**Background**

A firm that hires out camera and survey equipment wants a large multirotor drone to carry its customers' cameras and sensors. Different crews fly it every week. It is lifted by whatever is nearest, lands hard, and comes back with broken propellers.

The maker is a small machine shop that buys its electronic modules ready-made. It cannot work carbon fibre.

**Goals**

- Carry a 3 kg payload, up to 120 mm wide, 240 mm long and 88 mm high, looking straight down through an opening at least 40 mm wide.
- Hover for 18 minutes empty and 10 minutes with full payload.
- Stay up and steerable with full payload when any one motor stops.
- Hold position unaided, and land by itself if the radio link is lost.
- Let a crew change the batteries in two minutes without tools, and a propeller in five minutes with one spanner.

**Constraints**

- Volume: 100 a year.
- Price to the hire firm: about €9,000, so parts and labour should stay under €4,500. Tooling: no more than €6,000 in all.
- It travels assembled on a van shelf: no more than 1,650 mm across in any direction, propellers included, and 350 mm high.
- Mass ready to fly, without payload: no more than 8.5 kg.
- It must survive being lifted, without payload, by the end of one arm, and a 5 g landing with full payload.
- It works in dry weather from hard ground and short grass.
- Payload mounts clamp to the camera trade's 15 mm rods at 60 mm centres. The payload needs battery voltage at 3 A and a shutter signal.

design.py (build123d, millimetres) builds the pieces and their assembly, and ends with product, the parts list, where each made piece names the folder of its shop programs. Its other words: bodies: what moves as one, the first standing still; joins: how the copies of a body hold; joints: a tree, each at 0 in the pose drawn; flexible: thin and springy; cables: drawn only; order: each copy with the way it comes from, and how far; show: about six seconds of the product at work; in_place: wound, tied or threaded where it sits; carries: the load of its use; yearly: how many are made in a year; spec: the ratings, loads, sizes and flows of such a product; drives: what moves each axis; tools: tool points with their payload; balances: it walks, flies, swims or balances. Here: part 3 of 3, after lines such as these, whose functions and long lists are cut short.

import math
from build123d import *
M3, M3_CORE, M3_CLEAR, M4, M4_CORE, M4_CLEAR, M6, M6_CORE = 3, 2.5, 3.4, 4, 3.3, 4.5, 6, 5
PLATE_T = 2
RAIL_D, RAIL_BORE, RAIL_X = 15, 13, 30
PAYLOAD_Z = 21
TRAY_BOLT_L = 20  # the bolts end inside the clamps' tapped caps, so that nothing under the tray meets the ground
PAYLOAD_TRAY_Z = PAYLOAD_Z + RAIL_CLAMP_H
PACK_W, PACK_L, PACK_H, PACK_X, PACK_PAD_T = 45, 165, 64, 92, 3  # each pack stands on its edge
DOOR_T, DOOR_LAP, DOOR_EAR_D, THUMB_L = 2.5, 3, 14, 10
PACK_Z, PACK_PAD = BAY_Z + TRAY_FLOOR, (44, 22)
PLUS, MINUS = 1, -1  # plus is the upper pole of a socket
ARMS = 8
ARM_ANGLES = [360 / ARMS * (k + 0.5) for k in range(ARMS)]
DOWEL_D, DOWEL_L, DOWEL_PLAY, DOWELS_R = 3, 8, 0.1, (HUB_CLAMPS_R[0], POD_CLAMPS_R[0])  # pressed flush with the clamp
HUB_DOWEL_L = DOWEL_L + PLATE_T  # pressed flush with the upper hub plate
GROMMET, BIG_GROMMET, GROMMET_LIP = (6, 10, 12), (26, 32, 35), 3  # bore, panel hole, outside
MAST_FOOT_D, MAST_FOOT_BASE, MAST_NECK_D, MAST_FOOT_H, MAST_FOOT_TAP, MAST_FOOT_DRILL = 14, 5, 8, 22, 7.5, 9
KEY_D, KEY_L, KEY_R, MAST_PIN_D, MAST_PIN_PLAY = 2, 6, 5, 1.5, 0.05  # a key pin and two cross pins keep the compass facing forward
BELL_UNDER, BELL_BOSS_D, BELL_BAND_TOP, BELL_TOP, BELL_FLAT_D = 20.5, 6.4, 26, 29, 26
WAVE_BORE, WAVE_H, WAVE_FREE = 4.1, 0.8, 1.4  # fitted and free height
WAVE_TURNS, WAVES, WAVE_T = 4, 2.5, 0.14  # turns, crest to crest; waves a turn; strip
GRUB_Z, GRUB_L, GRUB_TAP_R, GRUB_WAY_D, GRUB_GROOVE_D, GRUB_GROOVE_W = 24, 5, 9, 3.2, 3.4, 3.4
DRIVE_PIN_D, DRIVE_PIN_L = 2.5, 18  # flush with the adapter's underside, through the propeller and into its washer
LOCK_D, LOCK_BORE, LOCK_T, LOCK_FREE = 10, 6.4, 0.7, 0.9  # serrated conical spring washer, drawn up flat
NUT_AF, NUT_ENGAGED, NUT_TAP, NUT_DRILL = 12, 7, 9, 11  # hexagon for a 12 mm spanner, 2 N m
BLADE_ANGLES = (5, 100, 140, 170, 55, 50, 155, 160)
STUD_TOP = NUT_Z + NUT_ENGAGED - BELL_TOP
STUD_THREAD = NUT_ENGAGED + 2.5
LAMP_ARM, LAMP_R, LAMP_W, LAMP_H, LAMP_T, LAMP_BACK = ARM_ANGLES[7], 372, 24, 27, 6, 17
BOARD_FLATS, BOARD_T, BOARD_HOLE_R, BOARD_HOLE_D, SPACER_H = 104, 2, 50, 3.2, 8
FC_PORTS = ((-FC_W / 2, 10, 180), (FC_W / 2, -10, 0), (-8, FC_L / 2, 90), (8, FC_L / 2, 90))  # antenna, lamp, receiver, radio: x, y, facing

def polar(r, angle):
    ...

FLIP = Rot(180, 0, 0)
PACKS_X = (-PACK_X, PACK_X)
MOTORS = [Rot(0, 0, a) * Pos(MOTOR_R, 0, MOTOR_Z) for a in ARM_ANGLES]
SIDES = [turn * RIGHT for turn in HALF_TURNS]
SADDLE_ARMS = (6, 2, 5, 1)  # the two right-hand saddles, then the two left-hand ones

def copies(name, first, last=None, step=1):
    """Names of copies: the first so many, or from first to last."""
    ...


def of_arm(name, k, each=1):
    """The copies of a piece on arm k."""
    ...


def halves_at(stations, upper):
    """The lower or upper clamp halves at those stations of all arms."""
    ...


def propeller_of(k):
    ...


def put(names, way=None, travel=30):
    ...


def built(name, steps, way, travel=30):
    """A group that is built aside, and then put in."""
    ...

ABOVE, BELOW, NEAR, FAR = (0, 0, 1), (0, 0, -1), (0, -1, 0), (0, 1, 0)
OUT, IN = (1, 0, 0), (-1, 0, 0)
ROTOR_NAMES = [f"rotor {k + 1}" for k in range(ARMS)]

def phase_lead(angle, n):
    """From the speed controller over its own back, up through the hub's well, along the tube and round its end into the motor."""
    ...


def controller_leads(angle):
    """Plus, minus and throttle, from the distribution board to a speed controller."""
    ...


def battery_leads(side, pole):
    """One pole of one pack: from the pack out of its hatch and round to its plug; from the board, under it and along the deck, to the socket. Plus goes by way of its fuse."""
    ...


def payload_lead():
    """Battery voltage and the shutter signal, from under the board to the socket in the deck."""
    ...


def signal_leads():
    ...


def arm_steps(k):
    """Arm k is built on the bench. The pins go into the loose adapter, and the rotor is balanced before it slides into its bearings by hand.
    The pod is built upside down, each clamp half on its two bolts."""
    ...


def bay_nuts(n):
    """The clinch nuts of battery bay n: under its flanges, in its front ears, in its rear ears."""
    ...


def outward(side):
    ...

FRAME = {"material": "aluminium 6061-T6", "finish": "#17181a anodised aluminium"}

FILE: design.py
STRONG_FRAME = {**FRAME, "material": "aluminium 7075-T6"}
LAMINATE = {"material": "phenolic laminate", "finish": "#17181a plastic"}
RED = {"material": "aluminium 6061-T6", "finish": "#a81422 anodised aluminium"}
BRIGHT = {"material": "aluminium 6061-T6", "finish": "aluminium"}
BLACK_STEEL = "blackened steel"
MOTOR_SET = "frameless outrunner motor set 4110, 24 slots 22 poles, 400 rpm/V, 22.2 V 30 A"

product = {
    "name": "Camera octocopter",
    "yearly": 100,
    "pieces": {
        "Lower hub plate": {"folder": "lower_hub_plate", **FRAME},
        "Upper hub plate": {"folder": "upper_hub_plate", **FRAME},
        "Arm tube": {"folder": "arm_tube", **STRONG_FRAME},
        "Clamp half": {"folder": "clamp_half", **RED},
        "Hub post": {"folder": "hub_post", **RED},
        "Cover post": {"folder": "cover_post", **RED},
        "Top cover": {"folder": "top_cover", "material": "ASA", "finish": "#17181a plastic"},
        "Mast foot": {"folder": "mast_foot", **BRIGHT},
        "Mast": {"folder": "mast", **STRONG_FRAME},
        "Antenna seat": {"folder": "antenna_seat", "material": "aluminium 6061-T6", "finish": "#cfc89a anodised aluminium"},
        "Motor plate": {"folder": "motor_plate", **FRAME},
        "Motor base": {"folder": "motor_base", "material": "aluminium 6061-T6", "finish": "#55565a anodised aluminium"},
        "Motor bell": {"folder": "motor_bell", "material": "aluminium 6061-T6", "finish": "#c0405a anodised aluminium"},
        "Motor shaft": {"folder": "motor_shaft", "material": "stainless steel 420", "finish": "stainless steel"},
        "Propeller adapter": {"folder": "propeller_adapter", "material": "aluminium 7075-T6", "finish": "aluminium",
                              "threads": [{"male": True, "d": M6, "pitch": 1, "from": [0, 0, STUD_TOP], "to": [0, 0, STUD_TOP - STUD_THREAD]}]},
        "Propeller CCW": {"folder": "propeller_ccw", "material": "beech", "finish": "beech"},
        "Propeller CW": {"folder": "propeller_cw", "material": "beech", "finish": "beech"},
        "Propeller washer": {"folder": "propeller_washer", **BRIGHT},
        "Pointed nut": {"folder": "pointed_nut", **BRIGHT, "threads": [{"male": False, "d": M6, "pitch": 1, "from": [0, 0, 0], "to": [0, 0, NUT_TAP]}]},
        "Deck": {"folder": "deck", **LAMINATE},
        "Front panel": {"folder": "front_panel", **LAMINATE},
        "Rear panel": {"folder": "rear_panel", **LAMINATE},
        "Side panel": {"folder": "side_panel", **LAMINATE},
        "Corner block": {"folder": "corner_block", "material": "aluminium 6061-T6", "finish": "black anodised aluminium"},
        "Right saddle": {"folder": "right_saddle", "material": "PA12", "finish": "#4c4b4d plastic"},
        "Left saddle": {"folder": "left_saddle", "material": "PA12", "finish": "#4c4b4d plastic"},
        "Rail": {"folder": "rail", **FRAME},
        "Rail plug": {"folder": "rail_plug", **BRIGHT},
        "Bumper": {"folder": "bumper", "material": "acetal (POM)", "finish": "#3e3f46 plastic"},
        "Foot": {"folder": "foot", "material": "rubber EPDM", "finish": "black rubber"},
        "Rail clamp half": {"folder": "rail_clamp_half", "material": "aluminium 6061-T6", "finish": "black anodised aluminium"},
        "Rail clamp cap": {"folder": "rail_clamp_cap", "material": "aluminium 6061-T6", "finish": "black anodised aluminium"},
        "Payload tray": {"folder": "payload_tray", **LAMINATE},
        "Battery bay": {"folder": "battery_bay", **FRAME, "material": "aluminium 5052-H32"},
        "Battery tray": {"folder": "battery_tray", "material": "PA12", "finish": "black plastic"},
        "Socket bracket": {"folder": "socket_bracket", "material": "PA12", "finish": "black plastic"},
        "Battery pad": {"folder": "battery_pad", "material": "foam", "finish": "dark grey plastic"},
        "Controller pad": {"folder": "controller_pad", "material": "foam", "finish": "dark grey plastic"},
        "Lamp holder": {"folder": "lamp_holder", "material": "PA12", "finish": "black plastic"},
        "Distribution board": {"folder": "distribution_board", "material": "FR4", "finish": "green plastic"},

        "Stator": {"bought": MOTOR_SET, "material": "electrical steel M270-35A", "finish": "copper", "grams": 66},
        "Magnet ring": {"bought": MOTOR_SET, "material": "mild steel S235", "finish": "#c0405a paint", "inside": "steel", "grams": 28},
        "Bearing outer ring": {"bought": "BEARING 624"},
        "Bearing inner ring": {"bought": "BEARING 624"},
        "Circlip": {"bought": "DIN6799 3.2"},
        "Grub screw": {"bought": f"ISO4026 M3x{GRUB_L}"},
        "Dowel": {"bought": f"ISO2338 {DOWEL_D}x{DOWEL_L}"},
        "Drive pin": {"bought": f"ISO2338 {DRIVE_PIN_D}x{DRIVE_PIN_L}"},
        "Hub dowel": {"bought": f"ISO2338 {DOWEL_D}x{HUB_DOWEL_L}"},
        "Key pin": {"bought": f"ISO2338 {KEY_D}x{KEY_L}", "finish": "stainless steel"},
        "Mast pin": {"bought": f"ISO2338 {MAST_PIN_D}x{MAST_NECK_D}", "finish": "stainless steel"},
        "Lock washer": {"bought": f"serrated conical spring washer M6, {LOCK_D} x {LOCK_BORE} x {LOCK_T}, free height {LOCK_FREE}", "material": "spring steel", "finish": "zinc steel", "grams": 0.3},
        "Wave washer": {"bought": f"bearing preload wave washer {BELL_BOSS_D} x {WAVE_BORE}, coiled crest to crest, {WAVE_TURNS} turns of {WAVES} waves, strip {WAVE_T}, free height {WAVE_FREE}, 10 N at {WAVE_H}",
                        "material": "stainless spring steel 301", "finish": "steel", "grams": 0.08},
        "Locking pellet": {"bought": "nylon thread-locking pellet 2.5 x 3", "material": "PA6", "finish": "grey plastic", "grams": 0.02},
        "Thumb screw": {"bought": f"knurled thumb screw DIN 464 M3x{THUMB_L}", "material": "stainless steel 304", "finish": BLACK_STEEL, "grams": 3.8,
                        "threads": [{"male": True, "d": M3, "pitch": 0.5, "from": [0, 0, 0], "to": [0, 0, -THUMB_L]}]},
        # Every other screw in a tapped hole or a clinch nut goes in with medium-strength thread locker.
        **{f"{use} nut": {"bought": "CLINCH M3"} for use in ("Hub", "Bay")},
        "Hub bolt": {"bought": "ISO4762 M3x40", "finish": BLACK_STEEL},
        "Pod bolt": {"bought": "ISO4762 M3x40", "finish": BLACK_STEEL},
        "Tray bolt": {"bought": f"ISO7380 M3x{TRAY_BOLT_L}", "finish": BLACK_STEEL},
        "Motor screw": {"bought": "ISO7380 M3x6"},
        "Adapter screw": {"bought": "ISO4762 M3x8"},
        "Antenna screw": {"bought": "ISO4762 M2x6", "finish": "stainless steel"},
        "Board screw": {"bought": "ISO7380 M3x20"},
        "Bay screw": {"bought": "ISO7380 M3x6", "finish": BLACK_STEEL},
        "Holder screw": {"bought": "ISO7380 M3x10", "finish": BLACK_STEEL},
        **{f"{use} screw": {"bought": "ISO7380 M3x12", "finish": BLACK_STEEL} for use in ("Socket", "Bracket")},
        **{f"{use} screw": {"bought": "ISO7380 M3x8", "finish": BLACK_STEEL} for use in ("Post", "Cover", "Deck", "Side", "End")},
        **{f"{use} nut": {"bought": "ISO10511 M3", "finish": BLACK_STEEL} for use in ("Pod", "Socket", "Holder", "Board", "Bracket")},
        "Rail screw": {"bought": "ISO7380 M4x12", "finish": BLACK_STEEL},
        "Bumper screw": {"bought": "ISO4762 M4x20"},
        "Bumper washer": {"bought": "ISO7089 M4"},
        "Bumper nut": {"bought": "ISO10511 M4", "finish": BLACK_STEEL},
        "Saddle screw": {"bought": "TAPPING 2.9x13"},
        "Board spacer": {"bought": f"nylon spacer 7 x 3.2 x {SPACER_H}", "material": "PA6", "finish": "white plastic", "grams": 0.3},
        "Tube bush": {"bought": "nylon end bush for 22 x 0.8 tube", "material": "PA6", "finish": "black plastic", "grams": 0.6},
        "Grommet": {"bought": "split rubber grommet for a 10 mm hole", "material": "rubber", "finish": "black rubber", "grams": 0.6},
        "Damper": {"bought": "rubber damping grommet for a 10 mm hole", "material": "rubber", "finish": "black rubber", "grams": 0.6},
        "Large grommet": {"bought": "rubber grommet for a 32 mm hole", "material": "rubber", "finish": "black rubber", "grams": 3},
        "Cradle tie": {"bought": "cable tie 4.8 x 120", "material": "PA6", "finish": "black plastic", "grams": 0.7, "flexible": True},
        "Controller tie": {"bought": "cable tie 4.8 x 120", "material": "PA6", "finish": "black plastic", "grams": 0.7, "flexible": True},
        "Lead tie": {"bought": "cable tie 2.5 x 100", "material": "PA6", "finish": "white plastic", "grams": 0.3, "flexible": True},
        "Battery strap": {"bought": "nylon hook-and-loop battery strap 25 x 300", "material": "PA6", "finish": "black plastic", "grams": 8, "flexible": True},
        "Battery": {"bought": "lithium polymer battery pack 6S 22.2 V 8 Ah 20C, with balance lead, protection and thermistor", "finish": "#1c2350 plastic", "grams": 1000},
        "Fuse holder": {"bought": "covered bolt-down holder with MIDI fuse 125 A 32 V", "material": "PA6", "finish": "black plastic", "grams": 28},
        "Controller fuse": {"bought": "surface-mount fuse 40 A 60 V, 10 x 3", "finish": "white plastic", "grams": 0.3},
        "Battery socket": {"bought": "QS8 panel socket with shrouded 8 mm contacts, 150 A", "material": "PA6", "finish": "black plastic", "grams": 20},
        "Battery plug": {"bought": "QS8-S anti-spark plug with 8 mm contacts, 150 A", "material": "PA6", "finish": "black plastic", "grams": 20},
        "Payload socket": {"bought": "XT30 (2+2) panel socket, 15 A", "material": "PA6", "finish": "black plastic", "grams": 3},
        "Speed controller": {"bought": "sensorless brushless speed controller, 6S 40 A, with heat sink and 3.5 mm bullet sockets", "finish": "#2858a8 plastic", "grams": 26},
        "Flight controller": {"bought": "flight controller for 8 motors with gyros, accelerometers and barometer, 5 V 1.5 W", "finish": "grey plastic", "grams": 32},
        "Telemetry radio": {"bought": "telemetry radio 868 MHz with 82 mm wire whip aerial, 5 V 0.5 W", "finish": "black plastic", "grams": 14},
        "Receiver": {"bought": "radio control receiver 2.4 GHz, 8 channels, serial output, 5 V 0.4 W", "finish": "black plastic", "grams": 10},
        "Antenna": {"bought": "GPS antenna with compass, 50 mm, two M2 mounting holes, 5 V 0.3 W", "finish": "#2a2a2c plastic", "grams": 22},
        "Status lamp": {"bought": "LED status module, 5 V 1 W", "finish": "#b4b2b0 plastic", "grams": 8},
        "Signal plug": {"bought": "JST GH plug, 6 ways", "material": "PA6", "finish": "white plastic", "grams": 0.2},
        "Harness plug": {"bought": "JST GH plug, 12 ways", "material": "PA6", "finish": "white plastic", "grams": 0.4},
        "Throttle plug": {"bought": "JST GH plug, 2 ways", "material": "PA6", "finish": "white plastic", "grams": 0.1},
        "Harness socket": {"bought": "JST GH top-entry header, 12 ways", "material": "PA6", "finish": "white plastic", "grams": 0.4},
        "Throttle socket": {"bought": "JST GH side-entry header, 2 ways", "material": "PA6", "finish": "white plastic", "grams": 0.1},
    },
    "bodies": {
        "frame": ["Lower hub plate-1"],
        **{ROTOR_NAMES[k]: [propeller_of(k), *of_arm("Bearing inner ring", k, 2), *of_arm("Circlip", k, 2), *of_arm("Adapter screw", k, 3), *of_arm("Drive pin", k, 3),
                            *[f"{name}-{k + 1}" for name in ("Motor bell", "Magnet ring", "Motor shaft", "Wave washer", "Grub screw", "Propeller adapter", "Propeller washer", "Lock washer",
                                                             "Pointed nut", "Locking pellet")]]
           for k in range(ARMS)},
    },

    "joins": [
        *[[nut, "Lower hub plate-1", "press"] for nut in copies("Hub nut", 4 * ARMS)],
        *[[nut, f"Battery bay-{n + 1}", "press"] for n in (0, 1) for nuts in bay_nuts(n) for nut in nuts],
        *[[pin, half, "press"] for name, station in (("Hub dowel", 0), ("Dowel", 2)) for pin, half in zip(copies(name, ARMS), halves_at((station,), 1))],
        *[[copy, f"{holder}-{k + 1}", how] for k in range(ARMS) for name, each, holder, how in (
            ("Tube bush", 2, "Arm tube", "glue"), ("Bearing outer ring", 2, "Motor base", "glue"), ("Stator", 1, "Motor base", "glue"), ("Magnet ring", 1, "Motor bell", "glue"),
            ("Circlip", 2, "Motor shaft", "snap"), ("Drive pin", 3, "Propeller adapter", "press"), ("Locking pellet", 1, "Pointed nut", "press"),
            ("Controller tie", 1, "Speed controller", "tie")) for copy in of_arm(name, k, each)],
        *[[plug, f"Rail-{n // 2 + 1}", "glue"] for n, plug in enumerate(copies("Rail plug", 4))],
        # The cradle ties only keep the arms from chattering in the saddles; the bays carry the shroud.
        *[[tie, f"Arm tube-{k + 1}", "tie"] for tie, k in zip(copies("Cradle tie", 5) + copies("Lead tie", 3), SADDLE_ARMS + (7,) * 4)],
        *[[tie, held, "tie"] for tie, held in zip(copies("Cradle tie", 5), copies("Right saddle", 2) + copies("Left saddle", 2) + ["Lamp holder-1"])],
        *[[f"Foot-{n}", f"Rail-{n}", "press"] for n in (1, 2)],
        *[[strap, f"Battery-{n + 1}", "tie"] for n in (0, 1) for strap in of_arm("Battery strap", n, 2)],
        ["Mast-1", "Mast foot-1", "glue"], ["Antenna seat-1", "Mast-1", "glue"], ["Key pin-1", "Mast foot-1", "glue"], ["Mast pin-1", "Mast foot-1", "glue"], ["Mast pin-2", "Antenna seat-1", "glue"],
        *[[part, "Distribution board-1", "solder"] for part in copies("Controller fuse", ARMS) + copies("Throttle socket", ARMS) + ["Harness socket-1"]],
        # The QS8 plugs hold by their sprung contacts and the GH plugs by a latch; all come out by hand
        *[[f"Battery plug-{n}", f"Battery socket-{n}", "press"] for n in (1, 2)],
        *[[plug, unit, "press"] for plug, unit in zip(copies("Signal plug", 6), ["Flight controller-1"] * 4 + ["Telemetry radio-1", "Receiver-1"])],
        *[[plug, header, "press"] for plug, header in zip(copies("Throttle plug", ARMS), copies("Throttle socket", ARMS))],
        ["Harness plug-1", "Flight controller-1", "press"], ["Harness plug-2", "Harness socket-1", "press"],
        # These stick on with double-sided tape, and peel off for service
        *[[esc, "Deck-1", "glue"] for esc in copies("Speed controller", ARMS)],
        *[[pad, f"Battery tray-{n + 1}", "glue"] for n in (0, 1) for pad in of_arm("Battery pad", n, 2)],
        ["Controller pad-1", "Upper hub plate-1", "glue"], ["Flight controller-1", "Controller pad-1", "glue"],
        ["Telemetry radio-1", "Rear panel-1", "glue"], ["Receiver-1", "Rear panel-1", "glue"], ["Status lamp-1", "Lamp holder-1", "glue"],
    ],
    # Seen from above, rotors 1, 3, 5 and 7 turn counterclockwise and the others clockwise.
    # Three pins take each propeller's drag and key its washer, so that no torque reaches the nut in either direction.
    # The conical washer's 0.2 of travel follows the wood as it dries (0.1), and the nylon pellet locks the nut even without preload.
    "joints": [{"name": name, "type": "hinge", "on": "frame", "moves": name, "at": list(MOTORS[k].position), "axis": [0, 0, -1 if k % 2 else 1]} for k, name in enumerate(ROTOR_NAMES)],
    # 400 rpm/V gives 0.024 N m an ampere, of which 0.8 A is idle current: 0.46 N m at 20 A, 0.7 N m at 30 A, and 8880 rpm unloaded on 22.2 V.
    "drives": [{"joint": name, "by": [f"Stator-{k + 1}", f"Magnet ring-{k + 1}"], "rated": 0.46, "peak": 0.7, "speed": 8880 * 6, "brake": False} for k, name in enumerate(ROTOR_NAMES)],
    "tools": [{"on": "Payload tray-1", "at": [0, 0, PAYLOAD_TRAY_Z + PLATE_T + GROMMET_LIP], "payload_kg": 3}],
    "balances": True,
    # Main rail, 22.2 V: two equally charged 6S packs in parallel (160 A each) > QS8-S plugs, the isolators (150 A each) > a 125 A fuse in each plus lead
    #   > 8 AWG pairs > distribution board (250 A); 45 A in hover, 70 A with the payload, 160 A at full thrust, 240 A (120 A a pack) with all motors at their peak.
    #   One pack alone holds a hover; its fuse carries full thrust for five minutes.
    # Payload rail, 22.2 V, 3 A: fuse on the board > lead, with the shutter signal from the harness > XT30 (2+2) socket in the deck.
    # Motors 1 to 8: a 40 A fuse each on the board > 14 AWG pair > speed controller (40 A) > bullet plugs > three 16 AWG phase leads in the arm > stator; 20 A, 30 A peak.
    #   They have no brakes or encoders: each controller commutates from the back EMF, and takes its throttle by a two-core lead from the board.
    # 5 V rail, 1 A: fuse and regulator on the board > 12-way harness, with the eight throttles, the shutter signal and the battery voltage > flight controller (0.3 A).
    # From the flight controller's sockets, each with 5 V and data: antenna and compass, status lamp, receiver, telemetry radio (0.45 A in all).
    # Stop: the transmitter's switch, through receiver and flight controller, takes away all eight throttles; pulling the plugs cuts everything.
    "cables": [
        *[phase_lead(a, n) for a in ARM_ANGLES for n in (-1, 0, 1)],
        *[lead for a in ARM_ANGLES for lead in controller_leads(a)],
        *[lead for side in (-1, 1) for pole in (PLUS, MINUS) for lead in battery_leads(side, pole)],
        payload_lead(), *signal_leads(),
    ],
    "order": [
        # The hub is stacked upside down on its 32 bolts, which locate every clamp half; they stay loose until the arms are in and pinned.
        put(["Upper hub plate-1"]), put(copies("Grommet", 3) + ["Large grommet-1"], ABOVE, 10), put(copies("Cover post", 4), ABOVE),
        *built("mast", [
            put(["Mast foot-1"]), put(["Key pin-1"], BELOW, 8), put(["Mast-1"], ABOVE), put(["Antenna seat-1"], ABOVE), put(copies("Mast pin", 2), IN, 12)], ABOVE),
        put(copies("Post screw", 9, 13), BELOW), put(copies("Hub bolt", 4 * ARMS), ABOVE, 60), put(halves_at((0, 1), 1), BELOW, 45), put(halves_at((0, 1), 0), BELOW),
        *built("lower plate", [put(["Lower hub plate-1"]), put(copies("Hub nut", 4 * ARMS), BELOW, 5), put(copies("Hub post", 4), BELOW), put(copies("Post screw", 4), ABOVE)], BELOW),
        *[step for k, a in enumerate(ARM_ANGLES) for step in (arm_steps(k), put([f"@arm {k + 1}"], (*polar(1, a), 0), 70), put(of_arm("Hub dowel", k), ABOVE, 15))],
        # The deck is wired on the bench, sockets and fuses included, so that no heavy lead ends on a panel.
        *built("deck", [
            put(["Deck-1"]), put(copies("Grommet", 4, 5), ABOVE, 10), put(copies("Board screw", 4), BELOW), put(copies("Board spacer", 4), ABOVE),
            *built("board", [put(["Distribution board-1"]), put(copies("Controller fuse", ARMS) + copies("Throttle socket", ARMS) + ["Harness socket-1"], ABOVE, 10)], ABOVE), put(copies("Board nut", 4), ABOVE),
            put(copies("Speed controller", ARMS), ABOVE), {"put": copies("Controller tie", ARMS), "in_place": "tied"},
            *[put(of_arm("Throttle plug", k), (*polar(1, a), 0), 6) for k, a in enumerate(ARM_ANGLES)],
            put(copies("Fuse holder", 2), ABOVE), put(["Payload socket-1"], BELOW), put(copies("Holder screw", 4) + copies("Socket screw", 5, 6), BELOW),
            put(copies("Holder nut", 4) + copies("Socket nut", 5, 6), ABOVE),
            put(copies("Corner block", 4), BELOW), put(["Socket bracket-1"], ABOVE), put(copies("Deck screw", 2) + copies("Bracket screw", 3), ABOVE), put(["Bracket nut-1"], BELOW),
            put(copies("Battery socket", 2), NEAR), put(copies("Socket screw", 4), FAR), put(copies("Socket nut", 4), NEAR),
            put(copies("Right saddle", 2) + copies("Left saddle", 2), ABOVE), put(copies("Saddle screw", 12), BELOW),
            *[step for n in (0, 1) for step in built(f"bay {n + 1}", [
                put([f"Battery bay-{n + 1}"]), *[put(nuts, way, 5) for nuts, way in zip(bay_nuts(n), (BELOW, FAR, NEAR))]], BELOW)],
            put(copies("Bay screw", 8), ABOVE)], BELOW, 80),
        put(copies("Post screw", 5, 8), BELOW), {"put": copies("Cradle tie", 4), "in_place": "tied"},
        *[step for n, side in enumerate(SIDES) for step in built(f"side {n + 1}", [
            put([f"Side panel-{n + 1}"]), put(of_arm("Corner block", n + 1, 4), outward(side * FLIP)), put(of_arm("Side screw", n, 4), outward(side))], (1 - 2 * n, 0, 0))],
        *built("front", [
            put(["Front panel-1"]), put(copies("Bumper", 2), NEAR), put(copies("Bumper screw", 2), NEAR), put(copies("Bumper washer", 2), FAR), put(copies("Bumper nut", 2), FAR)], NEAR),
        put(copies("End screw", 6) + copies("Bay screw", 9, 12), NEAR),
        *built("rear", [put(["Rear panel-1"]), put(["Receiver-1", "Telemetry radio-1"], NEAR)], FAR),
        put(copies("End screw", 7, 12) + copies("Bay screw", 13, 16), FAR), put(copies("Signal plug", 5, 6), NEAR),
        # The tray's bolts are turned into the caps on the bench. Then the payload is fixed to its tray, and goes up into the bay with both rails.
        *built("payload rails", [
            put(["Payload tray-1"]), put(copies("Damper", 4), ABOVE, 10), put(copies("Tray bolt", 8), ABOVE, 40), put(copies("Rail clamp half", 4), BELOW),
            *[step for n in (1, 2) for step in built(f"rail {n}", [
                put([f"Rail-{n}"]), put([f"Rail plug-{2 * n - 1}"], NEAR), put([f"Rail plug-{2 * n}"], FAR), put([f"Foot-{n}"], FAR)], BELOW)],
            put(copies("Rail clamp cap", 4), BELOW)], BELOW, 50),
        put(copies("Rail screw", 2), NEAR), put(copies("Rail screw", 3, 4), FAR),
        put(["Controller pad-1"], ABOVE), put(["Flight controller-1"], ABOVE), put(["Harness plug-2"], ABOVE, 70),
        *[put([f"Signal plug-{n + 1}"], (*polar(1, facing), 0), 8) for n, (_, _, facing) in enumerate(FC_PORTS)], put(["Harness plug-1"], NEAR, 6),
        put(["Top cover-1"], ABOVE), put(copies("Cover screw", 4), ABOVE), put(["Antenna-1"], ABOVE), put(copies("Antenna screw", 2), ABOVE),
        put(["Lamp holder-1"], (*polar(1, LAMP_ARM - 90), 0)), {"put": ["Cradle tie-5"] + copies("Lead tie", 3), "in_place": "tied"}, put(["Status lamp-1"], (*polar(1, LAMP_ARM - 90), 0)),
        *[step for n in (0, 1) for step in built(f"drawer {n + 1}", [
            put([f"Battery tray-{n + 1}"]), put(of_arm("Battery pad", n, 2), ABOVE), put([f"Battery-{n + 1}"], ABOVE), {"put": of_arm("Battery strap", n, 2), "in_place": "threaded"}], FAR, 320)],
        put(copies("Thumb screw", 4), FAR),
        put([propeller_of(k) for k in range(ARMS)], ABOVE), put(copies("Propeller washer", ARMS), ABOVE), put(copies("Lock washer", ARMS), ABOVE),
        *[step for k in range(ARMS) for step in built(f"nut {k + 1}", [
            put(of_arm("Pointed nut", k)), put(of_arm("Locking pellet", k), (*polar(1, BLADE_ANGLES[k] + 90), 0), 5)], ABOVE)],
        put(copies("Battery plug", 2), FAR),
    ],
    "show": [
        {"move": {name: 360 for name in ROTOR_NAMES}, "seconds": 1.5},
        {"move": {name: 1440 for name in ROTOR_NAMES}, "seconds": 1.5, "steady": True},
        {"move": {name: 2880 if k % 2 else 2160 for k, name in enumerate(ROTOR_NAMES)}, "seconds": 1.5, "steady": True},
        {"move": {name: 3960 if k % 2 else 3240 for k, name in enumerate(ROTOR_NAMES)}, "seconds": 1.5, "steady": True},
    ],
    "carries": [{"on": ["Payload tray-1"], "newtons": 30}],
    # A rotor pulls 22 N at full throttle, when the payload hangs on each rail with 26 N; lifted by the tip of one arm, the aircraft weighs 70 N there.
    # In a hard landing, 5 g, each pack bears on its tray with 50 N, downward or against a stop.
    "spec": {"grams": 6600, "volts": 22.2, "run_hours": 0.3, "loads": [
        *[{"on": f"Motor plate-{k + 1}", "newtons": newtons, "way": list(ABOVE), "at": list(MOTORS[k].position)} for k, newtons in ((0, 22), (3, 70))],
        {"on": "Rail-1", "newtons": 26, "way": list(BELOW), "at": [-RAIL_X, 0, PAYLOAD_Z]},
        *[{"on": f"Battery-{n + 1}", "newtons": 50, "way": list(way), "at": [PACKS_X[n], 0, PACK_Z + PACK_H / 2]} for n, way in enumerate((BELOW, FAR))]]},
}
